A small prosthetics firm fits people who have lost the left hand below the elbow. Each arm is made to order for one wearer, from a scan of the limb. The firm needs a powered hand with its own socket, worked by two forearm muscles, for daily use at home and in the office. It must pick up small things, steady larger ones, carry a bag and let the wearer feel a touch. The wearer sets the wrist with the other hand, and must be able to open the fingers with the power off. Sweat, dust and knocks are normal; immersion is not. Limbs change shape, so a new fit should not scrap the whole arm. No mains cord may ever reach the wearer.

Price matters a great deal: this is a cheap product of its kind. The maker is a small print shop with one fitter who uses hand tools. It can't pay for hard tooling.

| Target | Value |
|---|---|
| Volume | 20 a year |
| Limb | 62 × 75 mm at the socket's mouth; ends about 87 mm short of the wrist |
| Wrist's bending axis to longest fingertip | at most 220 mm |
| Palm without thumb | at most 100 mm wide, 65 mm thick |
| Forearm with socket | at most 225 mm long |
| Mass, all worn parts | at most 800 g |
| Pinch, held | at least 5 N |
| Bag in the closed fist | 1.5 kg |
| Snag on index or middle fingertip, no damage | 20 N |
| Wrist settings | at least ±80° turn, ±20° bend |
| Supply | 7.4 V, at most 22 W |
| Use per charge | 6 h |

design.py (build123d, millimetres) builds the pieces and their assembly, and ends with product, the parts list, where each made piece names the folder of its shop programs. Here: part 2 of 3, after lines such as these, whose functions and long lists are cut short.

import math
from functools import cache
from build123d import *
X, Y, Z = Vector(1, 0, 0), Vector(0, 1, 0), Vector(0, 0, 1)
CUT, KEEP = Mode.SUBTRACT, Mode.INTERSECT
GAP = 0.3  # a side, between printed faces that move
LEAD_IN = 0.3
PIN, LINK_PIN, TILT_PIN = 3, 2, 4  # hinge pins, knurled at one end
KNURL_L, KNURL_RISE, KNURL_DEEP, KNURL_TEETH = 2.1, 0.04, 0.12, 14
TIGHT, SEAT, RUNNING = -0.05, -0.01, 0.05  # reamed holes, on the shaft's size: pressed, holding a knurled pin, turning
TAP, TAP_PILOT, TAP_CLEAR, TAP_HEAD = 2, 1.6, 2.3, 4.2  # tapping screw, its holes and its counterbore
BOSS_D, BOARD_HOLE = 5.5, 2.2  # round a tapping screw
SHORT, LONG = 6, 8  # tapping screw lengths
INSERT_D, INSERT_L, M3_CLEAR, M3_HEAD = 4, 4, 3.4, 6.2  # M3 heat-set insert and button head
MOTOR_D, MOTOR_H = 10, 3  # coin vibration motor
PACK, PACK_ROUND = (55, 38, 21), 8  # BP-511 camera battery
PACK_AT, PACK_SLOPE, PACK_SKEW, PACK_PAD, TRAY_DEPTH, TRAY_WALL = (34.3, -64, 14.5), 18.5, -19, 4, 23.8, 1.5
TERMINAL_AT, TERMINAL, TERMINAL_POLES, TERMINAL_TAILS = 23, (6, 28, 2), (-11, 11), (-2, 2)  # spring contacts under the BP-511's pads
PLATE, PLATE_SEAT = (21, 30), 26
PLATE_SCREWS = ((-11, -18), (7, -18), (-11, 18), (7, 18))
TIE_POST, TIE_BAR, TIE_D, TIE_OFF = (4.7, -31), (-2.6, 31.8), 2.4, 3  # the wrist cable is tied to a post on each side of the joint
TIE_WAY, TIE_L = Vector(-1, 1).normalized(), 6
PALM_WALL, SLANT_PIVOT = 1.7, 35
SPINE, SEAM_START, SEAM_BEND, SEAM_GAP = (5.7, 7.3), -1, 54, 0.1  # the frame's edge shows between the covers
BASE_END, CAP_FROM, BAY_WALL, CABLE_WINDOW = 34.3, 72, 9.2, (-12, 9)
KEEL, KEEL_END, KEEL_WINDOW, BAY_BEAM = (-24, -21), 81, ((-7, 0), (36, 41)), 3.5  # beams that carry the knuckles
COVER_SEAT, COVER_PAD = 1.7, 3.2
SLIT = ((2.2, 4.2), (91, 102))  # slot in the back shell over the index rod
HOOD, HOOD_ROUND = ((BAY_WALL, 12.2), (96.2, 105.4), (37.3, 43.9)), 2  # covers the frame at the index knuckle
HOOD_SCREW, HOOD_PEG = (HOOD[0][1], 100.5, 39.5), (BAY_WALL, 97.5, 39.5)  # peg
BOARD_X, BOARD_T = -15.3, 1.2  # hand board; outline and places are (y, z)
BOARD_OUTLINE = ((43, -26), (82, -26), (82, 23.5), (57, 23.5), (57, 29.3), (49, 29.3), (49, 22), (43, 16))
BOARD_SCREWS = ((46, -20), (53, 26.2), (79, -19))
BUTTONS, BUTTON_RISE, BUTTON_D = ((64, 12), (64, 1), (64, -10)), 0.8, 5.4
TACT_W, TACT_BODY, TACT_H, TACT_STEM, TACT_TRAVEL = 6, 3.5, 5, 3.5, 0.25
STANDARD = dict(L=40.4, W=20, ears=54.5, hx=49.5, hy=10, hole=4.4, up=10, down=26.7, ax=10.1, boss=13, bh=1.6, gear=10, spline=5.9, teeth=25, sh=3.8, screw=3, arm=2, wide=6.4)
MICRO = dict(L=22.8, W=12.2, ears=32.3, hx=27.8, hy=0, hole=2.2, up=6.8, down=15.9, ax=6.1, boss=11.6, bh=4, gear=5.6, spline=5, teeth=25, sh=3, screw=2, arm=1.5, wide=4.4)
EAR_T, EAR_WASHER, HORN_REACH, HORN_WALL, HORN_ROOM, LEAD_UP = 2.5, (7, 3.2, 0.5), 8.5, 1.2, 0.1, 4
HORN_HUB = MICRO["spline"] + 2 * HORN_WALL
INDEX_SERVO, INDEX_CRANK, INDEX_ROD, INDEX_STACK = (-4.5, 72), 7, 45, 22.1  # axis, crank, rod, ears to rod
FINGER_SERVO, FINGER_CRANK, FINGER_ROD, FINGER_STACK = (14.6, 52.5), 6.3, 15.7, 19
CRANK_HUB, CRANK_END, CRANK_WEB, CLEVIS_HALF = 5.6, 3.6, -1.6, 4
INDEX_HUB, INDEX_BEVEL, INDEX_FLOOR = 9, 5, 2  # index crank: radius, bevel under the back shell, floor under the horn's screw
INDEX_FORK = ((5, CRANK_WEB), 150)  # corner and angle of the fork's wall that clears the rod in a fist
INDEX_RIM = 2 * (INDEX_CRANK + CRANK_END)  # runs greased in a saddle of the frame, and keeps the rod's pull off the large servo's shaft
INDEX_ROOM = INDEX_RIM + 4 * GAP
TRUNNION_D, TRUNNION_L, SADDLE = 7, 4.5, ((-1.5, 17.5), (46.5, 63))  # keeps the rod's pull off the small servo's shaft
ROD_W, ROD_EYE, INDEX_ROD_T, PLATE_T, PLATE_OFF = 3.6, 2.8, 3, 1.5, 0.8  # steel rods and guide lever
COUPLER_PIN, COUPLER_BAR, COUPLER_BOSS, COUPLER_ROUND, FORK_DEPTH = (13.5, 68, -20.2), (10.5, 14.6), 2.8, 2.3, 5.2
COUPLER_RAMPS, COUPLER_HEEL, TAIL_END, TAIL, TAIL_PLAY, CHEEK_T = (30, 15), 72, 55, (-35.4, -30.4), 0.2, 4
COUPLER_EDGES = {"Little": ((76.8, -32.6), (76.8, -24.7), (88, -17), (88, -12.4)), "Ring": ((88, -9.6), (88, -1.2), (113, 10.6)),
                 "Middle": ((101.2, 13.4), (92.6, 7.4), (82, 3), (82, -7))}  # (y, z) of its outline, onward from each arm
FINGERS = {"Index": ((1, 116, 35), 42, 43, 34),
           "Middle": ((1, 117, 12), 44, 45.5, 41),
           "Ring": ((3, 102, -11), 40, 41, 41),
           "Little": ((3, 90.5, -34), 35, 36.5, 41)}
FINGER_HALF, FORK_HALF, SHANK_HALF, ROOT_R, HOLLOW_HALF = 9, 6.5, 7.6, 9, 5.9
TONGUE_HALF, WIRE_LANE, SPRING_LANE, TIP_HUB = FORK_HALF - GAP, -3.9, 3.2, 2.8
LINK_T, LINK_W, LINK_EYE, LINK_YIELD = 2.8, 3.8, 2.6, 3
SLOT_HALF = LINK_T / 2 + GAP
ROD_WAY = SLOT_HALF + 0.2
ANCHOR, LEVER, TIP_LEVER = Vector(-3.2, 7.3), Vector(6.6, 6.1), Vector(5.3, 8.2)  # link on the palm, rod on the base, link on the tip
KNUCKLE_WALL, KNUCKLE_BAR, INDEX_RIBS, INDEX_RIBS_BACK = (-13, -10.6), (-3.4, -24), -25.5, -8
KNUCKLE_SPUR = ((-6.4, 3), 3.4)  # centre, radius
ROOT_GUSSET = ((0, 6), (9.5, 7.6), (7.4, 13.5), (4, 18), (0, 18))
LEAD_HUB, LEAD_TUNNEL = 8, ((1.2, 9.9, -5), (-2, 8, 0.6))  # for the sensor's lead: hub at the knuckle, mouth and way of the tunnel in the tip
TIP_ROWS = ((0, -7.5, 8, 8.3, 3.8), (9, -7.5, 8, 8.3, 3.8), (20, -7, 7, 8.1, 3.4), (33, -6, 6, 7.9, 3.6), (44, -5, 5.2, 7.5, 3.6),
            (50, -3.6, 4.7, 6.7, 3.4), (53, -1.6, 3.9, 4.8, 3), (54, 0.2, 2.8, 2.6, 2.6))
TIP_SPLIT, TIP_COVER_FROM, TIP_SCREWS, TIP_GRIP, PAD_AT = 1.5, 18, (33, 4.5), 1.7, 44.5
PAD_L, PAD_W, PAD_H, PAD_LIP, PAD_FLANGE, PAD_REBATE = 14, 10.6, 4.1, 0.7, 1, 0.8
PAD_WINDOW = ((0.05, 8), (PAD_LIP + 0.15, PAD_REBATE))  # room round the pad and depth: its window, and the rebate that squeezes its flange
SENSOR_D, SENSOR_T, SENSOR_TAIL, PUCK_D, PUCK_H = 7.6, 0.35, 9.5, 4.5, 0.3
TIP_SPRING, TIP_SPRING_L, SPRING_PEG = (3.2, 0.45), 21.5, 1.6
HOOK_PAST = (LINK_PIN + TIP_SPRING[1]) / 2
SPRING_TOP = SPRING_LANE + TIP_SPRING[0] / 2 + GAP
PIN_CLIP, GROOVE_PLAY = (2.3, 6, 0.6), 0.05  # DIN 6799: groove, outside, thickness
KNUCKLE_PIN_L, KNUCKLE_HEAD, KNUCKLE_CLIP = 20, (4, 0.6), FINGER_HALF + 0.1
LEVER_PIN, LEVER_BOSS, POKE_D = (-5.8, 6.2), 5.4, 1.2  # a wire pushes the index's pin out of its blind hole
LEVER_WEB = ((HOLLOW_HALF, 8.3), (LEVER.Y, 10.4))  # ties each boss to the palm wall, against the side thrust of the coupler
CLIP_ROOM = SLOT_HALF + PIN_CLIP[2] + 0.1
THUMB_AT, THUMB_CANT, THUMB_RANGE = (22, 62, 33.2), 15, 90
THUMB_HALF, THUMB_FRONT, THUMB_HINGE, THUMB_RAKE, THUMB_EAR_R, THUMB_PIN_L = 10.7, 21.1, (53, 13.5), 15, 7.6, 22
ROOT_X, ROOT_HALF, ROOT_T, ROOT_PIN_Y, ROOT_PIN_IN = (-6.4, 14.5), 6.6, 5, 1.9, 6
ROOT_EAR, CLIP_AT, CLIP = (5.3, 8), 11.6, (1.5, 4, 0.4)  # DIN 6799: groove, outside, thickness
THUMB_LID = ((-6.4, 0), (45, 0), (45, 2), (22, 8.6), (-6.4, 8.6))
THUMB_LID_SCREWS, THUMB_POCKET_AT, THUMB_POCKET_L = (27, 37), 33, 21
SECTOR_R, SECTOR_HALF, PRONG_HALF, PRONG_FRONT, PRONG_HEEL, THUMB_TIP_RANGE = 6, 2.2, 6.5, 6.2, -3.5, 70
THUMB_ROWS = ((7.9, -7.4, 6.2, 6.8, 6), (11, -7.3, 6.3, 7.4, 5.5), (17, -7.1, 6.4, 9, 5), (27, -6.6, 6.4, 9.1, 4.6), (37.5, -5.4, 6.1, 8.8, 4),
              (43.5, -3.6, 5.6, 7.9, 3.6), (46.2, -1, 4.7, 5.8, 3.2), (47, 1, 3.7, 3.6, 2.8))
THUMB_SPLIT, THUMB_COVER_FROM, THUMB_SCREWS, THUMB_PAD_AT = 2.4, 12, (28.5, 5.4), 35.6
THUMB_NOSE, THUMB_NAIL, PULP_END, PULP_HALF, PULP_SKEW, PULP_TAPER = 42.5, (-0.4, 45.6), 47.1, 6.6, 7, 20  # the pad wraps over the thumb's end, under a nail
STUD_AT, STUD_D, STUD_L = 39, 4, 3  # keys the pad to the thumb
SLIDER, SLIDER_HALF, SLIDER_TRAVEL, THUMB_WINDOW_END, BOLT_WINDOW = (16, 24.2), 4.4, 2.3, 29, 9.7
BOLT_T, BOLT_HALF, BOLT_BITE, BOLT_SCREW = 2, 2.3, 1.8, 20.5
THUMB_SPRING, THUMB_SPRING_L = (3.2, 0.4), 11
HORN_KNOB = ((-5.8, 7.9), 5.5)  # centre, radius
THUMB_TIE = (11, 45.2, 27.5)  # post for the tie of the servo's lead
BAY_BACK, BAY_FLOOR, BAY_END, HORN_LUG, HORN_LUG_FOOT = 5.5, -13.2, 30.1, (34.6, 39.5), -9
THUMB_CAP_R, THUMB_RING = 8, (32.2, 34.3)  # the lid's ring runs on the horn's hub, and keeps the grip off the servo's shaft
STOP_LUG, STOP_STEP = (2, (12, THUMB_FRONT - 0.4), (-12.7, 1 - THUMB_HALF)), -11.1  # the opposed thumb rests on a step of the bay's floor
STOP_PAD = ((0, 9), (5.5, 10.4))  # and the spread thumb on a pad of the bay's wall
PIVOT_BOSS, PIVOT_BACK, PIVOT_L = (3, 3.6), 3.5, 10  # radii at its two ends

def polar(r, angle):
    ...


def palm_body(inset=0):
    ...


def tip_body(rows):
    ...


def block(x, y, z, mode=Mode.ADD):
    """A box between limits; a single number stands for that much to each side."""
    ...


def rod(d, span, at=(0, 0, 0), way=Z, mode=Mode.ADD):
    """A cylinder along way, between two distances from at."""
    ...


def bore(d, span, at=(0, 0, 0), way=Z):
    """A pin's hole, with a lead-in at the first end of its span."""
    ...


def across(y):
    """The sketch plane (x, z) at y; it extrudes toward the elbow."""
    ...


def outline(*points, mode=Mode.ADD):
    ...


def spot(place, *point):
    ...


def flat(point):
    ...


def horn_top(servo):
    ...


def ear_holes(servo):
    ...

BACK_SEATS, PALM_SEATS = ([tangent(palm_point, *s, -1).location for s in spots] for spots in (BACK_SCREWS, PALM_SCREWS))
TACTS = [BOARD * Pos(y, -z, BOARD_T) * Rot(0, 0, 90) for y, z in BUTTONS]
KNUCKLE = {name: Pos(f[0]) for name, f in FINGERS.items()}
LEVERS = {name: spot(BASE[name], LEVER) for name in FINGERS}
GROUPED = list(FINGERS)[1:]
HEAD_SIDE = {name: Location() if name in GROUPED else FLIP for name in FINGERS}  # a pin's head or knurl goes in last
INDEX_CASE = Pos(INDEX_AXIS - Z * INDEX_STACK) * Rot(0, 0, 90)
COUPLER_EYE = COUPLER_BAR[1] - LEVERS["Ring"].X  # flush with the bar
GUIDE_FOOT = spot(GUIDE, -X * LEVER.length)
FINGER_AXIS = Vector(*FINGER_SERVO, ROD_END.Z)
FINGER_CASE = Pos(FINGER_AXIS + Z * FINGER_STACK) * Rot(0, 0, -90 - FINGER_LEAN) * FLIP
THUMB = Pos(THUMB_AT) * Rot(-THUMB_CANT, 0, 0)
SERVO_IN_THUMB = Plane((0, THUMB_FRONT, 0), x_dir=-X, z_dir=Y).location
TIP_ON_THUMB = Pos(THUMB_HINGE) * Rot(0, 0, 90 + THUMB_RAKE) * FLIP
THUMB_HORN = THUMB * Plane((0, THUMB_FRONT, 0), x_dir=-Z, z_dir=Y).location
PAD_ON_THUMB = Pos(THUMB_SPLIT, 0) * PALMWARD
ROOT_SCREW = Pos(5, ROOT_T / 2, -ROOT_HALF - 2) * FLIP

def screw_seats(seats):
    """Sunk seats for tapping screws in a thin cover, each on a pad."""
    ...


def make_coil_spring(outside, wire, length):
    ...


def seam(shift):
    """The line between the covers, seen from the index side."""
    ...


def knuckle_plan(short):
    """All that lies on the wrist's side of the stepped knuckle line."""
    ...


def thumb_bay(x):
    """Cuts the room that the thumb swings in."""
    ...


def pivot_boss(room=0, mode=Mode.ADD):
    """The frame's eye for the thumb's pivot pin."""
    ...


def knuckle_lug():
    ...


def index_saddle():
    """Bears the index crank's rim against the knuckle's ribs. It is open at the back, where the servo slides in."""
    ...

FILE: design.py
def make_palm_frame():
    knuckles = [f[0] for f in FINGERS.values()]
    ears = INDEX_CASE.position.Z
    near, far = INDEX_SERVO[1] + STANDARD["ax"] - STANDARD["L"] - GAP, INDEX_SERVO[1] + STANDARD["ax"] + GAP
    low, high, back = ears - STANDARD["down"] - GAP, ears + STANDARD["up"] + GAP, INDEX_SERVO[0] - STANDARD["W"] / 2
    half = (SPINE[1] - SPINE[0]) / 2
    with BuildPart() as spine:
        with BuildSketch():
            outline(*seam(-half), *reversed(seam(half)))
        extrude(amount=60, both=True)
        block(20, (CAP_FROM - GAP, 130), (30, 60), CUT)
        block(20, (BASE_END, SEAM_BEND + 2), (-27, high), CUT)
        add(palm_body(0.2), mode=KEEP)
    with BuildPart() as frame:
        block(30, (PLATE[1], BASE_END), 40)
        block(SPINE, (SEAM_BEND + 2, 130), 60)
        for x, y, z in knuckles:
            block((x - 8, SPINE[1]), (y + KNUCKLE_WALL[0], y + KNUCKLE_WALL[1]), (z - 13, z + 13))
            block((x + KNUCKLE_BAR[0], SPINE[1]), (y + KNUCKLE_BAR[1], y + KNUCKLE_WALL[1]), (z - 13, z + 13))
        for a, b in zip(knuckles[1:], knuckles[2:]):
            z, end = (a[2] + b[2]) / 2, a[1] + KNUCKLE_WALL[1]
            block((a[0] - 8, SPINE[1]), (b[1] + KNUCKLE_BAR[1], end), (z - 1.5, z + 1.5))
            block((0, 30), (end - 2, end), (z - 1.5, z + 1.5))  # props the palm cover
        # a box beam on the little finger's side; the floor of the thumb's bay is the other beam
        block((BOARD_X + GAP, SPINE[1]), (BASE_END, KEEL_END), KEEL)
        block((BOARD_X + GAP, BOARD_X + 2), (BASE_END, KEEL_END), (KEEL[0], low))
        block((SPINE[0], 30), (BASE_END, SEAM_BEND + 4), (high - 5, high))
        block((-1.5, SPINE[1]), (GUIDE_FOOT.Y - 6, KEEL_END), (KEEL[0], low))  # bed of the guide lever
        # cradle of the index servo; its ribs back the board
        block((BOARD_X, SPINE[1]), (BASE_END, far), (low - 1.8, low))
        block((BOARD_X, BAY_WALL), (BASE_END, INDEX_SERVO[1] - 13.5), (high, high + 2))
        block((back, SPINE[1]), (BASE_END, near), (ears - 3, high))
        block((back, SPINE[1]), (far, far + 7.5), (ears - 9, ears))
        block((-2, SPINE[1]), (far, far + 12), (0, ears))
        block((-2, SPINE[1]), (far + 8.2, far + 12), (0, high))
        with Locations(KNUCKLE["Index"]):  # ribs on both sides of the rod carry the pinch into the spine
            for span in ((WIRE_LANE, -SLOT_HALF), (SLOT_HALF, FINGER_HALF)):
                block((INDEX_RIBS_BACK, 6), (INDEX_RIBS, KNUCKLE_WALL[1]), span)
            block((INDEX_RIBS_BACK, -2), (INDEX_RIBS, KNUCKLE_WALL[1]), (WIRE_LANE, FINGER_HALF))
            block((INDEX_RIBS_BACK, 6), (INDEX_RIBS, KNUCKLE_WALL[1]), (-13, -FINGER_HALF))
        for y, z in BOARD_SCREWS:
            rod(BOSS_D, (BOARD_X, SPINE[1] if y > SEAM_BEND else 1), (0, y, z), X)
            block((BOARD_X + 0.5, 1), (y - 1, y + 1), (z, low - 1 if z < 0 else high + 1))
        with Locations(FINGER_CASE):  # posts of the finger servo: the far one reaches the thumb bay's floor, and a rib ties the near one to the base
            for x, reach in zip(ear_holes(MICRO), (7, 16)):
                block((x - 2.3, x + 2.3), (-3, 12), (-reach, 0))
        with Locations(Z * FINGER_CASE.position.Z):
            block(SPINE, (PLATE[1] + 1, SEAM_BEND + 3), (-4, 7))
            block((SPINE[0], 11), (PLATE[1] + 1, FINGER_SERVO[1] - ear_holes(MICRO)[0]), (0, 7))
        # saddle of the coupler crank, and the cheek that faces it across the coupler's tail
        block(*SADDLE, (TAIL[1] + TAIL_PLAY, FINGER_AXIS.Z - CLEVIS_HALF - 0.5))
        block((SADDLE[0][0], SPINE[1]), (SADDLE[1][0], COUPLER_HEEL), (TAIL[1] + TAIL_PLAY, KEEL[1]))
        block((2, COUPLER_BAR[1]), (SEAM_BEND + 2, SADDLE[1][1]), (TAIL[0] - CHEEK_T, TAIL[0] - TAIL_PLAY))
        block((2, SPINE[1]), (SEAM_BEND + 2, COUPLER_HEEL), (TAIL[0] - CHEEK_T, KEEL[1]))
        with Locations(THUMB):
            block((SPINE[0] - THUMB_AT[0], 30), (-BAY_BACK, BAY_END), (BAY_FLOOR - BAY_BEAM, 40))
            block((SPINE[0] - THUMB_AT[0], 30), (0, HORN_LUG[1]), (BAY_FLOOR - BAY_BEAM, -6.5))
        thumb_bay(BAY_WALL)
        block((SPINE[0], BAY_WALL), (CAP_FROM + 10, 130), (16, 60))
        for seat in BACK_SEATS + PALM_SEATS:
            with Locations(seat):
                rod(BOSS_D, (-COVER_PAD - 6, -1))
            foot = spot(seat, 0, 0, -COVER_PAD - 3.5)
            if foot.Y > SEAM_BEND or foot.X > 0 < foot.Z:
                block((foot.X, sum(SPINE) / 2), (foot.Y - 1.2, foot.Y + 1.2), (foot.Z - 2.2, foot.Z + 2.2))
            if foot.Y < SEAM_BEND:
                block((foot.X - 1.2, foot.X + 1.2), (PLATE[1] + 1, foot.Y), (foot.Z - 2.4, foot.Z + 2.4))
        for y, x in ((88, COUPLER_BAR[1] + GAP), (97.5, 30)):  # the coupler's swing, and its way in
            with BuildSketch(Plane.YZ.offset(SPINE[1])):
                outline((y - 7.5, 6), (y, 11.2), (y, 13.8), (110, 13.8), (110, 6))
            extrude(amount=x - SPINE[1], mode=CUT)
        add(palm_body(PALM_WALL + GAP), mode=KEEP)
        add(spine.part)
        add(knuckle_plan(KNUCKLE_WALL[1]), mode=KEEP)
        with Locations(KNUCKLE["Middle"]):  # the coupler's middle arm dips here in a fist
            block((5, 9), (KNUCKLE_WALL[0] - 1, 0), (WIRE_LANE, 0), CUT)
        with Locations(*KNUCKLE.values()):
            add(knuckle_lug())
            block((-12, -3.6), (KNUCKLE_WALL[0] - 1, -5), (-FORK_HALF - 0.4, WIRE_LANE), CUT)  # ways for the sensors' leads
            block((2.3, 12), (-22, -5), ROD_WAY, CUT)  # and for the rods
        # seat of the thumb servo's horn: it opens to the index side, square to the pull of a grip
        with Locations(THUMB):
            block((SPINE[0] - THUMB_AT[0], -THUMB_CAP_R), (THUMB_RING[0], HORN_LUG[1]), (-7, 5.9))
            block((-THUMB_CAP_R - 0.4, 10), (BAY_END - 1, HORN_LUG[0]), (HORN_LUG_FOOT, 10), CUT)
        with BuildSketch(Plane(THUMB * across(HORN_LUG[1]).location)) as lug:
            outline((SPINE[0] - THUMB_AT[0], HORN_LUG_FOOT), (7, HORN_LUG_FOOT), (7, 5.9), (SPINE[0] - THUMB_AT[0], 5.9))
            fillet(lug.vertices().group_by(Axis.X)[-1], 3)
            with Locations(HORN_KNOB[0]):
                Circle(HORN_KNOB[1])
        extrude(amount=HORN_LUG[1] - HORN_LUG[0])
        extrude(THUMB_HORN * Pos(0, 0, horn_top(MICRO)) * horn_outline(MICRO, HORN_ROOM), -4, mode=CUT)
        with Locations(THUMB_HORN * Pos(0, 0, horn_top(MICRO))):
            block((-15, 0), MICRO["spline"] / 2 + HORN_WALL + HORN_ROOM, (-4, 0), CUT)
            block((0, -HORN_LUG_FOOT), MICRO["wide"] / 2 + HORN_ROOM, (-4, 0), CUT)
            rod(TAP_CLEAR, (0, 5), mode=CUT)
            rod(TAP_HEAD + 0.2, (HORN_WALL, 5), mode=CUT)
        with BuildSketch(Plane(THUMB * across(0).location)):  # way for the thumb servo's lead
            outline((BAY_WALL - THUMB_AT[0], 4), (BAY_WALL - THUMB_AT[0], BAY_FLOOR), (0.5, BAY_FLOOR), (0.5, 4))
            Circle(4.5, mode=CUT)
        extrude(amount=6, mode=CUT)
        pivot_boss()
        with Locations(THUMB):
            block((-PIVOT_BOSS[0] - 2, 6), (-BAY_BACK - 1, -PIVOT_BACK), PIVOT_BOSS[0] + 2, CUT)  # pliers reach the pin's end
            bore(PIN + RUNNING, (-PIVOT_BACK, 0), way=Y)
            block((BAY_WALL - THUMB_AT[0] - 1, -STOP_LUG[0]), STOP_LUG[1], (BAY_FLOOR - 1, STOP_STEP))
            block((BAY_WALL - THUMB_AT[0] - 1, -THUMB_HALF), *STOP_PAD)
        with Locations(GUIDE_FOOT):  # fork of the guide lever
            block((-ROD_EYE - 0.4, 10), (-11, 8), PLATE_T / 2 + GAP, CUT)
            rod(PIN + 0.4, (-30, -CLEVIS_HALF), mode=CUT)
            bore(PIN + SEAT, (-CLEVIS_HALF, low - GUIDE_FOOT.Z))
        # room for servos and cranks
        with Locations(INDEX_CASE):
            block((near - INDEX_SERVO[1], far - INDEX_SERVO[1]), (-STANDARD["W"] / 2 - 0.2, 30), (low - ears, high - ears), CUT)
            block((BASE_END - INDEX_SERVO[1], 0), (-STANDARD["W"] / 2 - 0.2, 30), (0, EAR_T + 0.1), CUT)
            rod(INDEX_ROOM, (STANDARD["up"], INDEX_STACK + CLEVIS_HALF + GAP), mode=CUT)
            add(index_saddle())
            for reach, sides in ((20, (-18, 0)), (38, (-16.6, -3.8))):
                block((0, reach), sides, (INDEX_STACK - ROD_WAY, INDEX_STACK + ROD_WAY), CUT)
            for side in (1, -1):
                rod(2.3, (-9, 0), (ear_holes(STANDARD)[0], side * STANDARD["hy"] / 2), mode=CUT)
        with Locations(FINGER_CASE):
            block((MICRO["ax"] - MICRO["L"] - 0.25, MICRO["ax"]), (-30, MICRO["W"] / 2 + GAP), (-MICRO["down"] - GAP, 0), CUT)
            rod(2 * (FINGER_CRANK + CRANK_END + 2 * GAP), (horn_top(MICRO) - MICRO["arm"] - 0.5, FINGER_STACK + CLEVIS_HALF + 0.5), mode=CUT)
            for x in ear_holes(MICRO):
                rod(TAP_PILOT, (-7, 0), (x, 0), mode=CUT)
        with Locations(FINGER_SERVO):
            rod(TRUNNION_D + GAP, (TAIL[1], KEEL[0]), mode=CUT)
            block((0, 10), (TRUNNION_D + GAP) / 2, (TAIL[1], KEEL[0]), CUT)
        with Locations(*knuckles[2:]):  # the knuckle pins' clips go in from the back
            block((-12, PIN_CLIP[1] / 2 + GAP), PIN_CLIP[1] / 2 + GAP, (FINGER_HALF, KNUCKLE_PIN_L - FINGER_HALF + GAP), CUT)
        # leads, wrist cable, inserts and screws
        block(*KEEL_WINDOW, (KEEL[0], low), CUT)
        block((BAY_WALL, BAY_WALL + 5), (THUMB_TIE[1] + TIE_D / 2, THUMB_TIE[1] + 8), (high - 6, high), CUT)
        block((-30, 2), (PLATE[1], BASE_END), CABLE_WINDOW, CUT)
        rod(TIE_D + 0.6, CABLE_WINDOW, TIE_BAR)
        rod(TIE_D, (0, TIE_L), TIE_BAR, TIE_WAY)
        rod(TIE_D + 1.2, (TIE_L - 1, TIE_L), TIE_BAR, TIE_WAY)
        rod(TIE_D, (-5, 4), THUMB_TIE)
        for x, z in PLATE_SCREWS:
            bore(INSERT_D, (PLATE[1], BASE_END + 0.5), (x, 0, z), Y)
        for y, z in BOARD_SCREWS:
            rod(TAP_PILOT, (BOARD_X, BOARD_X + SHORT), (0, y, z), X, CUT)
        rod(TAP_PILOT, (-LONG - 0.6, 0), HOOD_SCREW, X, CUT)
        rod(TAP_PILOT + 0.2, (-2, 0), HOOD_PEG, X, CUT)
        with Locations(*BACK_SEATS, *PALM_SEATS):
            rod(TAP_HEAD + 4, (-COVER_PAD, 0), mode=CUT)
            rod(TAP_PILOT, (-COVER_PAD - 5.2, 0), mode=CUT)
    return frame.part


def make_back_shell():
    with BuildPart() as side:
        with BuildSketch():
            outline(*seam((SPINE[0] - SPINE[1]) / 2 - SEAM_GAP), (-40, 130), (-40, PLATE[1] - 2))
        extrude(amount=60, both=True)
        block((0, BAY_WALL + GAP), (CAP_FROM, 130), (30, 60))
        add(knuckle_plan(-3), mode=KEEP)
        with Locations(*KNUCKLE.values()):
            rod(2 * ROOT_R + 1, (-FINGER_HALF - 0.7, FINGER_HALF + 0.7), mode=CUT)
            block((-0.5, 20), (KNUCKLE_WALL[1], 0), FINGER_HALF + 2, CUT)
    with BuildPart() as shell:
        add(palm_body())
        add(side.part, mode=KEEP)
        add(palm_body(PALM_WALL), mode=CUT)
        screw_seats(BACK_SEATS)
        block(*SLIT, (35, 50), CUT)
        with Locations(*TACTS):
            rod(BUTTON_D + 2 * GAP, (0, 20), mode=CUT)
    return shell.part


def make_palm_cover():
    with BuildPart() as side:
        with BuildSketch():
            outline(*seam((SPINE[1] - SPINE[0]) / 2 + SEAM_GAP), (39, 130), (39, PLATE[1] - 2))
        extrude(amount=60, both=True)
        add(knuckle_plan(KNUCKLE_WALL[1]), mode=KEEP)
        thumb_bay(0)
        with Locations(THUMB):
            block(30, (0, 70), (-6.3, 40), CUT)
            block(30, (0, HORN_LUG[1] + GAP), (HORN_LUG_FOOT - GAP, 40), CUT)
    with BuildPart() as cover:
        add(palm_body())
        add(side.part, mode=KEEP)
        add(palm_body(PALM_WALL), mode=CUT)
        screw_seats(PALM_SEATS)
        pivot_boss(0.2, CUT)
        block((0, COUPLER_BAR[1] + 2 * GAP), (95, 110), (2, 20), CUT)  # room for the coupler's middle arm
    return cover.part


def make_knuckle_hood():
    with BuildPart() as hood:
        block(*HOOD)
        fillet(hood.edges().filter_by(Axis.Y).group_by(Axis.X)[-1].sort_by(Axis.Z)[-1], HOOD_ROUND)
        block((0, BAY_WALL + GAP + SEAM_GAP), HOOD[1], (HOOD[2][1] - PALM_WALL - 2 * GAP, 50), CUT)  # for the back shell's edge
        rod(TAP_PILOT, (-1.5, 0), HOOD_PEG, X)
        rod(TAP_CLEAR, (-5, 0), HOOD_SCREW, X, CUT)
    return hood.part


def make_hand_board():
    with BuildPart() as board:
        with BuildSketch() as shape:
            outline(*[(y, -z) for y, z in BOARD_OUTLINE])
            fillet(shape.vertices(), 1.5)
            with Locations(*[(y, -z) for y, z in BOARD_SCREWS]):
                Circle(BOARD_HOLE / 2, mode=CUT)
        extrude(amount=BOARD_T)
    return board.part


def make_button(place):
    with BuildPart() as button:
        with Locations(place):
            rod(BUTTON_D, (TACT_H, 20))
            rod(BUTTON_D + 2, (TACT_H - 1, TACT_H + 2))  # trapped under the shell
            bore(TACT_STEM + TIGHT, (TACT_H - 1, TACT_H))
        add(palm_body().moved(Pos(-BUTTON_RISE, 0, 0)), mode=KEEP)
    return button.part


def make_calibrate_button():
    return make_button(TACTS[0])


def make_thumb_button():
    return make_button(TACTS[1])


def make_park_button():
    return make_button(TACTS[2])


# Drives

def horn_outline(servo, room=0):
    with BuildSketch() as horn:
        Circle(servo["spline"] / 2 + HORN_WALL + room)
        with Locations((HORN_REACH / 2, 0)):
            Rectangle(HORN_REACH + 2 * room, servo["wide"] + 2 * room)
    return horn.sketch


def crank_holes(servo, throw, level, slot, head, floor):
    """The pocket that keys a crank on the horn's arm, open at the back, where servo and horn slide out; the seat of the horn's screw; the rod's eye and pin."""
    top, end = horn_top(servo), level + CLEVIS_HALF
    extrude(Pos(0, 0, top) * horn_outline(servo, HORN_ROOM), -servo["arm"] - 2 * HORN_ROOM, mode=CUT)
    block((-12, 0), servo["spline"] / 2 + HORN_WALL + HORN_ROOM, (0, top), CUT)
    rod(2 * (ROD_EYE + GAP), (level - slot, level + slot), (throw, 0), mode=CUT)
    rod(servo["screw"] + 0.3, (top, level), mode=CUT)
    rod(head, (top + floor, end + TRUNNION_L), mode=CUT)
    bore(PIN + SEAT, (end, top), (throw, 0))


def make_index_crank():
    """A forked drum that slides onto the horn from the side. It closes round the horn's arm, so that the rod's pull can't spread its pocket."""
    top, end = horn_top(STANDARD), INDEX_STACK + CLEVIS_HALF
    foot, corner = STANDARD["up"] + STANDARD["bh"] + 0.5, Vector(INDEX_FORK[0])
    with BuildPart() as crank:
        with BuildSketch(Plane.XY.offset(foot)):
            with Locations((INDEX_CRANK, 0)):
                SlotCenterToCenter(2 * INDEX_CRANK, 2 * INDEX_HUB)
        extrude(amount=end - foot)
        chamfer(crank.edges().group_by(Axis.Z)[-1], INDEX_BEVEL)
        rod(INDEX_RIM, (foot, end), mode=KEEP)
        rod(INDEX_RIM, (top, INDEX_STACK - SLOT_HALF))
        rod(STANDARD["spline"] + 2 * (HORN_WALL + HORN_ROOM), (foot, top), mode=CUT)
        with BuildSketch(Plane.XY.offset(INDEX_STACK)):
            outline(corner, (12, CRANK_WEB), (12, 12), (-12, 12), corner + polar(20, INDEX_FORK[1]))
        extrude(amount=SLOT_HALF, both=True, mode=CUT)
        block(12, (INDEX_HUB - INDEX_BEVEL + 1, 12), (INDEX_STACK, end), CUT)  # blunts the edge of the fork's upper cheek
        crank_holes(STANDARD, INDEX_CRANK, INDEX_STACK, SLOT_HALF, M3_HEAD, INDEX_FLOOR)
        chamfer(crank.edges().filter_by(GeomType.CIRCLE).group_by(Axis.Z)[1], LEAD_IN)
        rod(PIN - 1, (foot, top), (INDEX_CRANK, 0), mode=CUT)  # a punch reaches the pin
    return crank.part


def make_coupler_crank():
    """A forked crank with a trunnion."""
    foot, end, slot = horn_top(MICRO) - MICRO["arm"], FINGER_STACK + CLEVIS_HALF, PLATE_T / 2 + GAP
    with BuildPart() as crank:
        with BuildSketch(Plane.XY.offset(foot)):
            Circle(CRANK_HUB)
            Rectangle(2 * FINGER_CRANK, MICRO["wide"] + 4, align=(Align.MIN, Align.CENTER))
            Circle(FINGER_CRANK + CRANK_END, mode=KEEP)
        extrude(amount=end - foot)
        chamfer(crank.edges().group_by(Axis.Z)[-1], 0.6)
        rod(TRUNNION_D, (end, end + TRUNNION_L))
        chamfer(crank.edges().sort_by(Axis.Z)[-1], LEAD_IN)
        block(12, (CRANK_WEB, 8), (FINGER_STACK - slot, FINGER_STACK + slot), CUT)
        crank_holes(MICRO, FINGER_CRANK, FINGER_STACK, slot, 4.4, HORN_WALL)
    return crank.part


def make_bar(length, slot):
    """A link with two eyes; a slot lets the far pin run on, so that a fingertip which meets the object waits for the others."""
    with BuildPart() as bar:
        with BuildSketch():
            with Locations((length / 2, 0)):
                Rectangle(length, LINK_W)
            with Locations((0, 0), (length, 0)):
                Circle(LINK_EYE)
            if slot:
                with Locations((length + slot / 2, 0)):
                    SlotCenterToCenter(slot, 2 * LINK_EYE)
                    SlotCenterToCenter(slot - 0.15, LINK_PIN + 0.2, mode=CUT)
        extrude(amount=LINK_T / 2, both=True)
        for x in (0,) if slot else (0, length):
            bore(LINK_PIN + RUNNING, (-LINK_T / 2, LINK_T / 2), (x, 0))
    return bar.part


def make_steel_link(length, thick):
    with BuildPart() as link:
        with BuildSketch():
            Rectangle(length, ROD_W, align=(Align.MIN, Align.CENTER))
            with Locations((0, 0), (length, 0)):
                Circle(ROD_EYE)
                Circle(PIN / 2 + RUNNING, mode=CUT)
        extrude(amount=thick / 2, both=True)
    return link.part


def make_index_rod():
    return make_steel_link(INDEX_ROD, INDEX_ROD_T)


def make_coupler_rod():
    return make_steel_link(FINGER_ROD, PLATE_T)


def make_guide_lever():
    """A fourth lever like those of the fingers: it keeps the coupler level."""
    return make_steel_link(LEVER.length, PLATE_T)


def coupler_ramps(eye):
    """The ramps under and over an eye of the coupler: where each leaves the bar, and where it touches the eye."""
    ramps = []
    for face, angle in zip(COUPLER_BAR, (180 + COUPLER_RAMPS[0], COUPLER_RAMPS[1] if eye.X < LEVERS["Ring"].X else 0)):
        touch = flat(eye) + polar(COUPLER_EYE, angle)
        ramps.append((Vector(face, touch.Y - (face - touch.X) / math.tan(math.radians(angle)) if angle else eye.Y - COUPLER_EYE), touch))
    return ramps


def coupler_plan():
    """The coupler's outline as (y, z), before its fork is slotted."""
    arms = [p for name, onward in COUPLER_EDGES.items() for p in (*((LEVERS[name].Y + COUPLER_EYE, LEVERS[name].Z + side * LINK_T / 2) for side in (-1, 1)), *onward)]
    _, y, z = COUPLER_PIN
    corners = [Vector(p) for p in ((TAIL_END, TAIL[0]), *arms, (COUPLER_HEEL, z + CLEVIS_HALF), (y - COUPLER_BOSS, z + CLEVIS_HALF), (y - COUPLER_BOSS, z - CLEVIS_HALF),
                                   (COUPLER_HEEL, z - CLEVIS_HALF), (COUPLER_HEEL, TAIL[1]), (TAIL_END, TAIL[1]))]
    inside = [b for a, b, c in zip(corners, corners[1:], corners[2:]) if (b - a).cross(c - b).Z < 0]
    with BuildSketch() as plan:
        outline(*corners)
        fillet([plan.vertices().sort_by_distance(corner)[0] for corner in inside], COUPLER_ROUND)
    return plan.sketch

def make_coupler():
    """Pinned to equal levers of the three fingers, so that they bend together."""
    plan = Plane.YZ * coupler_plan()
    with BuildPart() as coupler:
        block(COUPLER_BAR, (TAIL_END, COUPLER_HEEL + 5), 40)
        for name in GROUPED:
            eye = LEVERS[name]
            under, over = coupler_ramps(eye)
            with BuildSketch(Plane.XY.offset(eye.Z)):
                outline((COUPLER_BAR[1], COUPLER_HEEL), *over, *reversed(under), (COUPLER_BAR[0], COUPLER_HEEL))
                with Locations(flat(eye)):
                    Circle(COUPLER_EYE)
            extrude(amount=(LEVERS["Middle"].Z - LEVERS["Ring"].Z) / 2, both=True)
        rod(2 * COUPLER_BOSS, (-CLEVIS_HALF - 1, CLEVIS_HALF + 1), COUPLER_PIN)
        extrude(plan, 20, X, mode=KEEP)
        with BuildSketch(Plane.YZ):
            with Locations(COUPLER_PIN[1:]):
                SlotCenterToCenter(2 * FORK_DEPTH, 2 * (PLATE_T + GAP))
        extrude(amount=20, mode=CUT)
        for name in GROUPED:
            rod(PIN + 2 * RUNNING, (-LINK_T / 2, LINK_T / 2), LEVERS[name], mode=CUT)
        bore(PIN + SEAT, (CLEVIS_HALF, -CLEVIS_HALF), COUPLER_PIN)
    return coupler.part


# Fingers

def make_finger_base(name):
    length = FINGERS[name][1]
    with BuildPart() as root:
        with BuildSketch():
            Circle(ROOT_R)
            with Locations(LEVER):
                Circle(3.5)
            with Locations(KNUCKLE_SPUR[0]):
                Circle(KNUCKLE_SPUR[1])
            outline(*ROOT_GUSSET)
        extrude(amount=FINGER_HALF, both=True)
        chamfer(root.edges().filter_by(Plane.XY), 0.6)
    with BuildPart() as base:
        with BuildSketch(across(length + SHANK_HALF)):
            RectangleRounded(2 * SHANK_HALF, 2 * FINGER_HALF, 4.2)
        extrude(amount=length + SHANK_HALF)
        with BuildSketch():
            with Locations((0, length + 10)):
                Rectangle(20, 20)
            with Locations((0, length)):
                Circle(SHANK_HALF - 0.05, mode=CUT)
        extrude(amount=FINGER_HALF, both=True, mode=CUT)
        add(root.part)
        with BuildSketch(across(length)):
            RectangleRounded(2 * HOLLOW_HALF, 2 * FORK_HALF, 1.5)
        extrude(amount=length, mode=CUT)
        block(12, (-12, 10.2), FORK_HALF, CUT)
        block((-HOLLOW_HALF, 12), (length - 9.6, length), FORK_HALF, CUT)
        block(12, (length, length + 12), FORK_HALF, CUT)  # the back wall's end stops the tip at straight
        block(HOLLOW_HALF, (13, length - 11), (WIRE_LANE, WIRE_LANE + 1.1))  # parts the sensor's lead from the link
        block((0, 12), (length - 21, length), SLOT_HALF, CUT)
        block((-12, 0), (0, 14.5), SLOT_HALF, CUT)
        for span in ((-FORK_HALF, -SLOT_HALF), (CLIP_ROOM, FORK_HALF)):
            rod(LEVER_BOSS, span, LEVER)
            block(*LEVER_WEB, span)
        if name in GROUPED:  # room for the spring in a fist
            block((0, 12), (length - 18, length), (0, SPRING_TOP), CUT)
        bore(PIN + SEAT, (-FINGER_HALF, FINGER_HALF), (0, length))
        with Locations(HEAD_SIDE[name]):
            rod(KNUCKLE_HEAD[0] + GAP, (-FINGER_HALF, KNUCKLE_HEAD[1] - FINGER_HALF), mode=CUT)
            rod(PIN + RUNNING, (-FINGER_HALF, FINGER_HALF), mode=CUT)
        bore(PIN + RUNNING, (-FINGER_HALF, FINGER_HALF if name in GROUPED else FORK_HALF), LEVER)
        rod(POKE_D, (0, FINGER_HALF), LEVER, mode=CUT)
    return base.part


def clip_groove(z):
    add(make_tube(PIN + 1, PIN_CLIP[0], (z - GROOVE_PLAY / 2, z + PIN_CLIP[2] + GROOVE_PLAY / 2)), mode=CUT)


def make_lever_pin():
    with BuildPart() as pin:
        rod(PIN, LEVER_PIN)
        chamfer(pin.edges().filter_by(GeomType.CIRCLE), LEAD_IN)
        clip_groove(SLOT_HALF)
    return pin.part


def make_index_finger_base():
    return make_finger_base("Index")


def make_middle_finger_base():
    return make_finger_base("Middle")


def make_ring_finger_base():
    return make_finger_base("Ring")


def make_little_finger_base():
    return make_finger_base("Little")


def make_finger_link(name):
    length = FINGERS[name][2]
    bar = make_bar(length, LINK_YIELD if name in GROUPED else 0)
    with BuildPart() as link:
        add(bar)
        if name in GROUPED:  # headed peg for the spring's hook
            peg = X * (length + HOOK_PAST - TIP_SPRING_L + (SPRING_PEG + TIP_SPRING[1]) / 2)
            rod(SPRING_PEG + 0.6, (0, SPRING_LANE - 0.5), peg)
            rod(SPRING_PEG, (0, SPRING_TOP), peg)
            rod(SPRING_PEG + 0.6, (SPRING_LANE + 0.5, SPRING_TOP), peg - X * 0.28)
    return link.part


def make_index_link():
    return make_finger_link("Index")


def make_middle_link():
    return make_finger_link("Middle")


def make_ring_link():
    return make_finger_link("Ring")


def make_little_link():
    return make_finger_link("Little")


def pad_screws(split, screws):
    """The two sunk screws beside a pad."""
    for side in (1, -1):
        rod(TAP_CLEAR, (0, 8), (split, screws[0], side * screws[1]), X, CUT)
        rod(TAP_HEAD, (TIP_GRIP, 8), (split, screws[0], side * screws[1]), X, CUT)


def make_fingertip(sprung=True):
    with BuildPart() as tip:
        add(tip_body(TIP_ROWS))
        with BuildSketch(Plane.XY.offset(TONGUE_HALF), Plane.XY.offset(-TONGUE_HALF - 4)):  # room for the base's cheeks
            Circle(SHANK_HALF + GAP)
            outline((0, SHANK_HALF + GAP), (10, SHANK_HALF + 1.4), (10, -1), (0, -1))
        extrude(amount=4, mode=CUT)
        rod(2 * (HOLLOW_HALF - GAP), (-TONGUE_HALF, TONGUE_HALF))
        block((-10, TIP_SPLIT), (TIP_COVER_FROM, 60), 10, CUT)
        with BuildSketch():  # slot for the link
            outline((-3.2, -7), (-3.2, 2), (-0.6, 11.8), (2.2, 14.4), (6.2, 14.4), (7.4, 18), (10, 18), (10, -7))
        extrude(amount=SLOT_HALF, both=True, mode=CUT)
        with BuildSketch(Plane.XY.offset(WIRE_LANE)):  # lane for the sensor's lead
            outline((-7, -7), (-7, -0.01), (-2, -0.01), (-0.5, 9.9), (10, 9.9), (10, -7))
            Circle(TIP_HUB, mode=CUT)
        extrude(amount=-TONGUE_HALF - WIRE_LANE, mode=CUT)
        rod(2.4, (-1, 10), LEAD_TUNNEL[0], Vector(LEAD_TUNNEL[1]).normalized(), CUT)
        if sprung:
            with BuildSketch():  # lane for the spring
                outline((0, -7), (0, 0), (2, 2.2), *(TIP_LEVER + p for p in ((-2, 0.8), (-0.8, 1.9), (1, 1.9))), (10, TIP_LEVER.Y), (10, -7))
            extrude(amount=SPRING_TOP, mode=CUT)
        bore(PIN + RUNNING, (-TONGUE_HALF, TONGUE_HALF))
        rod(LINK_PIN + 0.6, (-10, WIRE_LANE), TIP_LEVER, mode=CUT)
        bore(LINK_PIN + SEAT, (WIRE_LANE, 10), TIP_LEVER)
        for grow, deep in PAD_WINDOW:
            with BuildSketch(Plane.YZ.offset(TIP_SPLIT)):
                with Locations((PAD_AT, 0)):
                    Ellipse(PAD_L / 2 + grow, PAD_W / 2 + grow)
            extrude(amount=deep, mode=CUT)
        pad_screws(TIP_SPLIT, TIP_SCREWS)
    return tip.part


def make_index_fingertip():
    return make_fingertip(sprung=False)


def make_fingertip_cover():
    with BuildPart() as cover:
        add(tip_body(TIP_ROWS))
        block((-10, TIP_SPLIT), (TIP_COVER_FROM + 0.15, 60), 10, KEEP)
        block((-4, 2), (TIP_COVER_FROM, TIP_SCREWS[0] - 3), 5.8, CUT)
        block((-1.2, 2), (TIP_COVER_FROM, PAD_AT - SENSOR_TAIL + 3), 2.2, CUT)
        block((TIP_SPLIT - SENSOR_T - PUCK_H, 2), (TIP_COVER_FROM, PAD_AT), 2.2, CUT)
        with BuildSketch(Plane.YZ.offset(TIP_SPLIT)):  # within its flange the pad rests on the sensor alone
            with Locations((PAD_AT, 0)):
                Ellipse(PAD_L / 2 - GAP, PAD_W / 2 - GAP)
        extrude(amount=-SENSOR_T - PUCK_H, mode=CUT)
        for side in (1, -1):
            rod(TAP_PILOT, (TIP_GRIP - SHORT - 0.6, 0), (TIP_SPLIT, TIP_SCREWS[0], side * TIP_SCREWS[1]), X, CUT)
    return cover.part


def make_finger_pad():
    with BuildPart() as pad:
        with BuildSketch():
            Ellipse(PAD_L / 2, PAD_W / 2)
        extrude(amount=PAD_H)
        fillet(pad.edges().sort_by(Axis.Z)[-1], 1)
        with BuildSketch():  # flange
            Ellipse(PAD_L / 2 + PAD_LIP, PAD_W / 2 + PAD_LIP)
        extrude(amount=PAD_FLANGE)
        rod(PUCK_D, (-PUCK_H, 0))  # presses on the sensor's live middle
    return pad.part


def make_finger_spring():
    """Hooked on the link's peg and the tip's pin: it pulls the pin to the near end of the link's slot, and stretches only when the tip yields."""
    outside, wire = TIP_SPRING
    hook = (outside - wire) / 2
    with BuildPart() as spring:
        rod(outside, (2 * hook - wire / 2, TIP_SPRING_L - 2 * hook + wire / 2))
        rod(outside - 2 * wire, (0, TIP_SPRING_L), mode=CUT)
        with BuildSketch(Plane.XZ):  # hooks, closed and square in section
            with Locations((0, TIP_SPRING_L / 2)):
                SlotCenterToCenter(TIP_SPRING_L - 2 * hook, outside - 0.1, 90)
                SlotCenterToCenter(TIP_SPRING_L - 2 * hook, outside - 2 * wire + 0.02, 90, mode=CUT)
        extrude(amount=wire / 2, both=True)
    return spring.part


# Thumb

def make_thumb_root():
    with BuildPart() as root:
        block(ROOT_X, (0, ROOT_T), ROOT_HALF)
        block((ROOT_X[0] + 1.5, 1.5), (0, ROOT_T), (-ROOT_HALF - 1.4, 0))
        block((ROOT_X[0] + 1.5, ROOT_EAR[0]), (0, ROOT_T), (0, ROOT_EAR[1]))
        block((CLIP_AT - CLIP[2] - GAP, CLIP_AT + 0.1), (0, ROOT_T), CLIP[1] / 2 + 0.2, CUT)
        bore(PIN + TIGHT, (0, ROOT_T), way=Y)  # pivot
        bore(LINK_PIN + RUNNING, (ROOT_X[1], 3.5), (0, ROOT_PIN_Y), X)
        block((5, ROOT_X[1] - 1.5), (0, ROOT_PIN_Y), 0.9, CUT)
        with Locations(ROOT_SCREW):
            rod(TAP_PILOT, (-SHORT - 0.5, 0), mode=CUT)
    return root.part


def thumb_heel():
    """Rounds the end that swings inside the palm."""
    with BuildSketch(across(THUMB_FRONT)) as waste:
        with Locations((-10, 0)):
            Rectangle(20, 30)
        Circle(THUMB_HALF + 0.2, mode=CUT)
        outline((3, THUMB_HALF + 0.3), (-1, 8.2), (-12, 7.6), (-12, 12), (3, 12))
    extrude(waste.sketch, THUMB_FRONT, mode=CUT)


def make_thumb_base():
    hinge = Vector(THUMB_HINGE)
    heel = hinge + polar(THUMB_EAR_R, THUMB_RAKE + 3 - 90)
    with BuildPart() as base:
        with BuildSketch():
            with BuildLine():
                Polyline((hinge.X, THUMB_FRONT), (-12, THUMB_FRONT), (-12, 0), (ROOT_X[1] + 2, 0))
                Spline((ROOT_X[1] + 2, 0), heel, tangents=(X, polar(1, THUMB_RAKE + 3)))
                ThreePointArc(heel, hinge + X * THUMB_EAR_R, (hinge.X, THUMB_FRONT))
            make_face()
        extrude(amount=THUMB_HALF, both=True)
        fillet([e for e in base.edges() if abs(e.center().Z) > THUMB_HALF - 0.1 and e.center().X > -11 and e.center().Y < THUMB_FRONT - 1], 1.6)
        thumb_heel()
        block(*STOP_LUG)
        block((-12, ROOT_X[0] + 1.5), (0, 13), 12, CUT)
        block((-12, ROOT_X[1]), (0, ROOT_T + 0.2), ROOT_HALF + 0.05, CUT)
        block((-12, 1.7), (0, ROOT_T + 0.2), (-ROOT_HALF - 1.6, 0), CUT)
        block((-12, ROOT_EAR[0] + 0.2), (0, ROOT_T + 0.2), (0, ROOT_EAR[1] + 0.2), CUT)
        block((-12, 0.5), (0, ROOT_T + 0.2), (0, 12), CUT)
        bore(LINK_PIN + SEAT, (ROOT_X[1], ROOT_X[1] + ROOT_PIN_IN + 0.5), (0, ROOT_PIN_Y), X)
        with Locations(ROOT_SCREW):
            rod(TAP_CLEAR, (-3, 0), mode=CUT)
            rod(TAP_HEAD, (0, 4), mode=CUT)
        with Locations(SERVO_IN_THUMB):
            block((MICRO["ax"] - MICRO["L"] - 0.25, MICRO["ax"] + 0.25), MICRO["W"] / 2 + 0.25, (-MICRO["down"] - 0.1, 0), CUT)
            for x in ear_holes(MICRO):
                rod(TAP_PILOT, (-6.5, 0), (x, 0), mode=CUT)
        with BuildSketch(across(THUMB_FRONT)):
            with Locations((THUMB_POCKET_AT, 0)):
                RectangleRounded(THUMB_POCKET_L, 2 * THUMB_HALF - 3.6, 2)
                Rectangle(THUMB_POCKET_L, 1.6, mode=CUT)
            with Locations(*[(x, 0) for x in THUMB_LID_SCREWS]):
                Circle(2.5, mode=CUT)
        extrude(amount=THUMB_FRONT - ROOT_T, mode=CUT)
        for x in THUMB_LID_SCREWS:
            rod(TAP_PILOT, (-5.5, 0), (x, THUMB_FRONT), Y, CUT)
        with BuildSketch(TIP_ON_THUMB):  # room for the tip's prongs; its two straight walls end the tip's travel
            Circle(SECTOR_R - 0.1)
            outline((0, 0), (-3, PRONG_HEEL), (-12, PRONG_HEEL), (-12, 14), (0, 14),
                    *(Vector(PRONG_FRONT, y).rotate(Axis.Z, -THUMB_TIP_RANGE) for y in (14, 0)))
        extrude(amount=PRONG_HALF + GAP, both=True, mode=CUT)
        with BuildSketch(TIP_ON_THUMB):  # sector with two notches: straight for a wide grip, bent for the pinch
            Circle(SECTOR_R)
            outline((-7.4, PRONG_HEEL - 1), (-7.4, 1), (0, 1), (0, PRONG_HEEL - 1))
            outline(*(Vector(p).rotate(Axis.Z, -THUMB_TIP_RANGE) for p in ((0, -4), (7, -4), (7, 3), (0, 3))))
            with PolarLocations(SECTOR_R, 2, 90 - THUMB_TIP_RANGE, THUMB_TIP_RANGE, endpoint=True):
                Rectangle(2 * BOLT_BITE + 0.5, BOLT_T + GAP, mode=CUT)
        extrude(amount=SECTOR_HALF, both=True)
        bore(PIN + SEAT, (THUMB_HALF, -THUMB_HALF), hinge)
    return base.part


def make_thumb_lid():
    under, top = (y - THUMB_FRONT for y in THUMB_RING)
    with BuildPart() as cap:
        with BuildSketch():
            outline(THUMB_LID[0], (21, 0), (21, THUMB_LID[3][1] - 0.6), (11, top), (THUMB_LID[0][0], top))
        extrude(amount=THUMB_CAP_R, both=True)
        with BuildSketch(across(top)):
            Circle(THUMB_CAP_R + 0.05)
            Rectangle(30, 20, align=(Align.MIN, Align.CENTER))
        extrude(amount=top, mode=KEEP)
    with BuildPart() as lid:
        with BuildSketch():
            outline(*THUMB_LID)
        extrude(amount=THUMB_HALF, both=True)
        fillet(lid.edges().filter_by(Axis.Z).sort_by_distance((*THUMB_LID[3], 0))[0], 30)
        fillet([e for e in lid.edges().filter_by(Plane.XY) if e.bounding_box().min.Y > 1], 1.6)
        thumb_heel()
        add(cap.part)
        block((-12, MICRO["L"] - MICRO["ax"] + GAP), (0, MICRO["up"] + GAP), MICRO["W"] / 2 + GAP, CUT)
        block((-12, 22.5), (0, EAR_T + 2.2), MICRO["W"] / 2 + GAP, CUT)
        block((-12, 10), (0, under), MICRO["W"] / 2 + GAP, CUT)
        bore(HORN_HUB + RUNNING, (top, under), way=Y)
        for x in THUMB_LID_SCREWS:
            rod(TAP_CLEAR, (0, 10), (x, 0), Y, CUT)
            rod(TAP_HEAD, (TIP_GRIP, 10), (x, 0), Y, CUT)
    return lid.part


def make_thumb_tip():
    start = THUMB_ROWS[0][0]
    with BuildPart() as tip:
        with BuildSketch():
            Circle(SECTOR_R - 0.4)
            outline((-7.4, PRONG_HEEL), (-7.4, start), (PRONG_FRONT, start), (PRONG_FRONT, 3), (SECTOR_R - 0.5, 0), (-3, PRONG_HEEL))
        extrude(amount=PRONG_HALF, both=True)
        add(tip_body(THUMB_ROWS))
        with BuildSketch():
            Circle(SECTOR_R + GAP)
            outline((-9, -9), (-9, 2.2), (0, 2.2), (0, 3.5), (9, 3.5), (9, -9))
        extrude(amount=SECTOR_HALF + GAP, both=True, mode=CUT)
        block((THUMB_SPLIT, 10), (THUMB_COVER_FROM, 60), 12, CUT)
        block((THUMB_NAIL[0], 10), (THUMB_NOSE, 60), 12, CUT)
        bore(STUD_D + 0.2, (THUMB_SPLIT, THUMB_SPLIT - STUD_L - GAP), Y * STUD_AT, X)
        with Locations(Pos(0, THUMB_NAIL[1]) * Rot(-PULP_SKEW, 0, 0)):
            block(10, (0, 10), 12, CUT)
        block(BOLT_T / 2 + 0.15, (0, SLIDER[1]), BOLT_HALF + 0.2, CUT)  # tunnel for the bolt, room for the catch and its spring
        block(10, (SLIDER[0], SLIDER[1] + SLIDER_TRAVEL), BOLT_HALF + GAP, CUT)
        block((-THUMB_SPRING[0] / 2 - GAP, 10), (SLIDER[1], SLIDER[1] + THUMB_SPRING_L), THUMB_SPRING[0] / 2 + GAP, CUT)
        with BuildSketch():  # large window, sloped at its far end
            outline((-3.2, SLIDER[0]), (-3.2, SLIDER[1] + SLIDER_TRAVEL + GAP), (-8, THUMB_WINDOW_END + 1.4), (-8, SLIDER[0]))
        extrude(amount=SLIDER_HALF + GAP, both=True, mode=CUT)
        with BuildSketch(Plane.YZ):  # small window over the bolt
            with Locations((BOLT_WINDOW, 0)):
                RectangleRounded(4.8, 2.7, 0.6)
        extrude(amount=-10, mode=CUT)
        bore(PIN + RUNNING, (-PRONG_HALF, PRONG_HALF))
        for side in (1, -1):
            rod(TAP_PILOT, (TIP_GRIP - SHORT - 0.5, 0), (THUMB_SPLIT, THUMB_SCREWS[0], side * THUMB_SCREWS[1]), X, CUT)
    return tip.part


def make_thumb_cover():
    with BuildPart() as cover:
        add(tip_body(THUMB_ROWS))
        block((THUMB_SPLIT, 10), (THUMB_COVER_FROM + 0.15, THUMB_NOSE), 12, KEEP)
        block((0, THUMB_SPLIT + 0.8), (SLIDER[0], SLIDER[1] + 1), BOLT_HALF, CUT)  # over the head of the bolt's screw
        for grow, deep in PAD_WINDOW:
            extrude(PAD_ON_THUMB * thumb_pad_plan(grow), deep, mode=CUT)
        pad_screws(THUMB_SPLIT, THUMB_SCREWS)
    return cover.part


def thumb_pad_plan(grow=0):
    """The part of the thumb's pad that lies in the cover."""
    with BuildSketch() as plan:
        with Locations((THUMB_PAD_AT, 0)):
            Circle(PAD_W / 2 + grow)
            Rectangle(THUMB_NOSE - THUMB_PAD_AT, PAD_W + 2 * grow, align=(Align.MIN, Align.CENTER))
    return plan.sketch


def make_thumb_pad():
    """Its face takes the wide grip. Its end takes the pinch, and is skewed to meet the index's pad."""
    skew = PULP_HALF * math.tan(math.radians(PULP_SKEW))
    with BuildSketch() as pulp:
        outline((THUMB_PAD_AT, -PULP_HALF), (PULP_END - skew, -PULP_HALF), (PULP_END + skew, PULP_HALF), (THUMB_PAD_AT, PULP_HALF))
        fillet(pulp.vertices().sort_by(Axis.X)[-2:], 2.5)
    with BuildPart() as pad:
        extrude(pulp.sketch, PAD_H)
        fillet(pad.edges().group_by(Axis.Z)[-1], 1.2)
        extrude(pulp.sketch, THUMB_NAIL[0] - THUMB_SPLIT, taper=PULP_TAPER)
        block((0, THUMB_NOSE), 10, 10, CUT)
        extrude(thumb_pad_plan(), PAD_H)
        extrude(thumb_pad_plan(PAD_LIP), PAD_FLANGE)
        rod(STUD_D, (-STUD_L, 0), X * STUD_AT)
    return pad.part


def make_thumb_bolt():
    with BuildPart() as bolt:
        block((SECTOR_R - BOLT_BITE, SLIDER[1]), BOLT_HALF, (0, BOLT_T))
        rod(TAP + 0.1, (0, BOLT_T), (BOLT_SCREW, 0), mode=CUT)
    return bolt.part


def make_thumb_catch():
    with BuildPart() as catch:
        block((-3.5, -BOLT_T / 2), SLIDER, BOLT_HALF)
        block((-6.6, -3.5), SLIDER, SLIDER_HALF)
        rod(TAP_PILOT, (BOLT_T / 2 - SHORT - 0.5, 0), (0, BOLT_SCREW), X, CUT)
        with BuildSketch(Plane.YZ.offset(-6.6)):  # grip for the nail
            y = SLIDER[0]
            outline((y, -0.9), (y + 1.2, -0.7), (y + 2.8, 0), (y + 5.4, -0.6), (y + 5.4, 0.2), (y + 2.8, 0.8), (y + 1.2, 0.1), (y, -0.1))
            for side in (1, -1):
                outline((y, side * SLIDER_HALF), (y, side * (SLIDER_HALF - 1.2)), (y + 4, side * SLIDER_HALF))
        extrude(amount=0.5, mode=CUT)
    return catch.part


def make_thumb_spring():
    return make_coil_spring(*THUMB_SPRING, THUMB_SPRING_L)


# Bought parts

def make_servo_case(servo):
    mid = servo["ax"] - servo["L"] / 2
    with BuildPart() as case:
        block((servo["ax"] - servo["L"], servo["ax"]), servo["W"] / 2, (-servo["down"], servo["up"]))
        fillet(case.edges().filter_by(Axis.Z), servo["W"] * 0.05)
        with BuildSketch():
            with Locations((mid, 0)):
                RectangleRounded(servo["ears"], servo["W"], servo["W"] * 0.08)
            with Locations(*{(x, side * servo["hy"] / 2) for x in ear_holes(servo) for side in (1, -1)}):
                Circle(servo["hole"] / 2, mode=CUT)
        extrude(amount=EAR_T)
        collar = (servo["up"], servo["up"] + servo["bh"])
        rod(servo["boss"], collar)
        rod(servo["gear"], collar, (-servo["boss"] / 2 - servo["gear"] * 0.15, 0))
        rod(servo["spline"] + 0.1, (collar[1] - 4, collar[1]), mode=CUT)
    return case.part


def make_servo_output(servo):
    top = horn_top(servo) - HORN_WALL
    with BuildPart() as output:
        rod(servo["spline"], (top - servo["sh"] - 4, top))
        with PolarLocations(servo["spline"] / 2, servo["teeth"]):
            block(0.05 * servo["spline"], 0.65 * servo["spline"] / servo["teeth"], (top - servo["sh"] + 0.4, top), CUT)
        rod(servo["screw"], (top - servo["sh"] - 2, top), mode=CUT)
    return output.part


def make_servo_horn(servo):
    top = horn_top(servo)
    with BuildPart() as horn:
        rod(servo["spline"] + 2 * HORN_WALL, (servo["up"] + servo["bh"] + 0.5, top))
        extrude(Pos(0, 0, top) * horn_outline(servo), -servo["arm"])
        rod(servo["spline"] + 0.02, (0, top - HORN_WALL), mode=CUT)
        rod(servo["screw"] + 0.2, (0, top), mode=CUT)
    return horn.part


def make_pan_screw(d, length, head, high, point):
    """Cross-recessed pan head: ISO 7045, or a tapping screw with a long point."""
    with BuildPart() as screw:
        with BuildSketch(Plane.XZ) as profile:
            outline((0, -length), (0.2 if point > d / 2 else d / 2 - point, -length), (d / 2, point - length), (d / 2, 0), (head / 2, 0), (head / 2, high), (0, high))
            fillet(profile.vertices().sort_by_distance((head / 2, high))[0], 0.55 * high)
        revolve(axis=Axis.Z)
        with PolarLocations(0, 2, 0, 180):
            block(0.28 * head, 0.06 * head, (0.4 * high, high), CUT)
    return screw.part


def make_tapping_screw(length, d=TAP):
    return make_pan_screw(d, length, 1.9 * d, 0.83 * d, 0.8 * d)


def make_button_screw(length):
    """ISO 7380 M3."""
    with BuildPart() as screw:
        with BuildSketch(Plane.XZ):
            with BuildLine():
                Polyline((1.3, 1.65), (0, 1.65), (0, -length), (1.15, -length), (1.5, 0.35 - length), (1.5, 0), (2.85, 0), (2.85, 0.25))
                RadiusArc((1.3, 1.65), (2.85, 0.25), 3.5)
            make_face()
        revolve(axis=Axis.Z)
        with BuildSketch(Plane.XY.offset(0.6)):
            RegularPolygon(1, 6, major_radius=False)
        extrude(amount=2, mode=CUT)
    return screw.part


def make_pin(d, length, knurl=KNURL_L):
    """A hinge pin with a straight knurl at its lower end."""
    with BuildPart() as pin:
        rod(d, (knurl, length))
        chamfer(pin.edges().sort_by(Axis.Z)[-1], d / 10)
        with BuildSketch():
            Circle(d / 2 + KNURL_RISE)
            with PolarLocations(d / 2, KNURL_TEETH):
                RegularPolygon(KNURL_DEEP, 3, rotation=180, mode=CUT)
        extrude(amount=knurl)
    return pin.part


def make_root_pin():
    groove, plain = ROOT_X[1] + ROOT_PIN_IN - CLIP_AT, make_pin(LINK_PIN, 16, 5)
    with BuildPart() as pin:
        add(plain)
        rod(LINK_PIN + 1, (groove - 0.02, groove + CLIP[2] + 0.02), mode=CUT)
        rod(CLIP[0], (groove - 1, groove + 1))
    return pin.part


def make_knuckle_pin():
    with BuildPart() as pin:
        rod(PIN, (-FINGER_HALF, KNUCKLE_PIN_L - FINGER_HALF))
        chamfer(pin.edges().sort_by(Axis.Z)[-1], LEAD_IN)
        rod(KNUCKLE_HEAD[0], (-FINGER_HALF, KNUCKLE_HEAD[1] - FINGER_HALF))
        clip_groove(KNUCKLE_CLIP)
    return pin.part


def make_clip(groove, outside, thick):
    with BuildPart() as clip:
        with BuildSketch():
            Circle(outside / 2)
            Circle(groove / 2, mode=CUT)
            Rectangle(outside, 0.85 * groove, align=(Align.MIN, Align.CENTER), mode=CUT)
        extrude(amount=thick)
    return clip.part


def make_tube(outside, inside, span):
    with BuildPart() as tube:
        rod(outside, span)
        rod(inside, span, mode=CUT)
    return tube.part


def make_force_sensor():
    with BuildPart() as sensor:
        rod(SENSOR_D, (-SENSOR_T, 0))
        block((-SENSOR_TAIL, 0), 2, (-SENSOR_T, 0))
        block((-SENSOR_TAIL, 2.5 - SENSOR_TAIL), 2, (-1.8, 0))
    return sensor.part


def make_feedback_motor():
    with BuildPart() as motor:
        rod(MOTOR_D, (0, MOTOR_H))
        block((-MOTOR_D / 2 - 1.5, 0), 1.8, (0, MOTOR_H - 0.6))
    return motor.part


def make_battery_pack():
    with BuildPart() as pack:
        block(PACK[0] / 2, PACK[1] / 2, (-PACK[2], 0))
        fillet(pack.edges().filter_by(Axis.X).group_by(Axis.Z)[-1], PACK_ROUND)
    return pack.part


def make_battery_contacts():
    with BuildPart() as contacts:
        block(TERMINAL[0] / 2, TERMINAL[1] / 2, (0, TERMINAL[2]))
        for pole, tail in zip(TERMINAL_POLES, TERMINAL_TAILS):
            rod(2, (0, TRAY_DEPTH - PACK[2]), Y * pole)
            rod(1.2, (-3, 0), Y * tail)
    return contacts.part
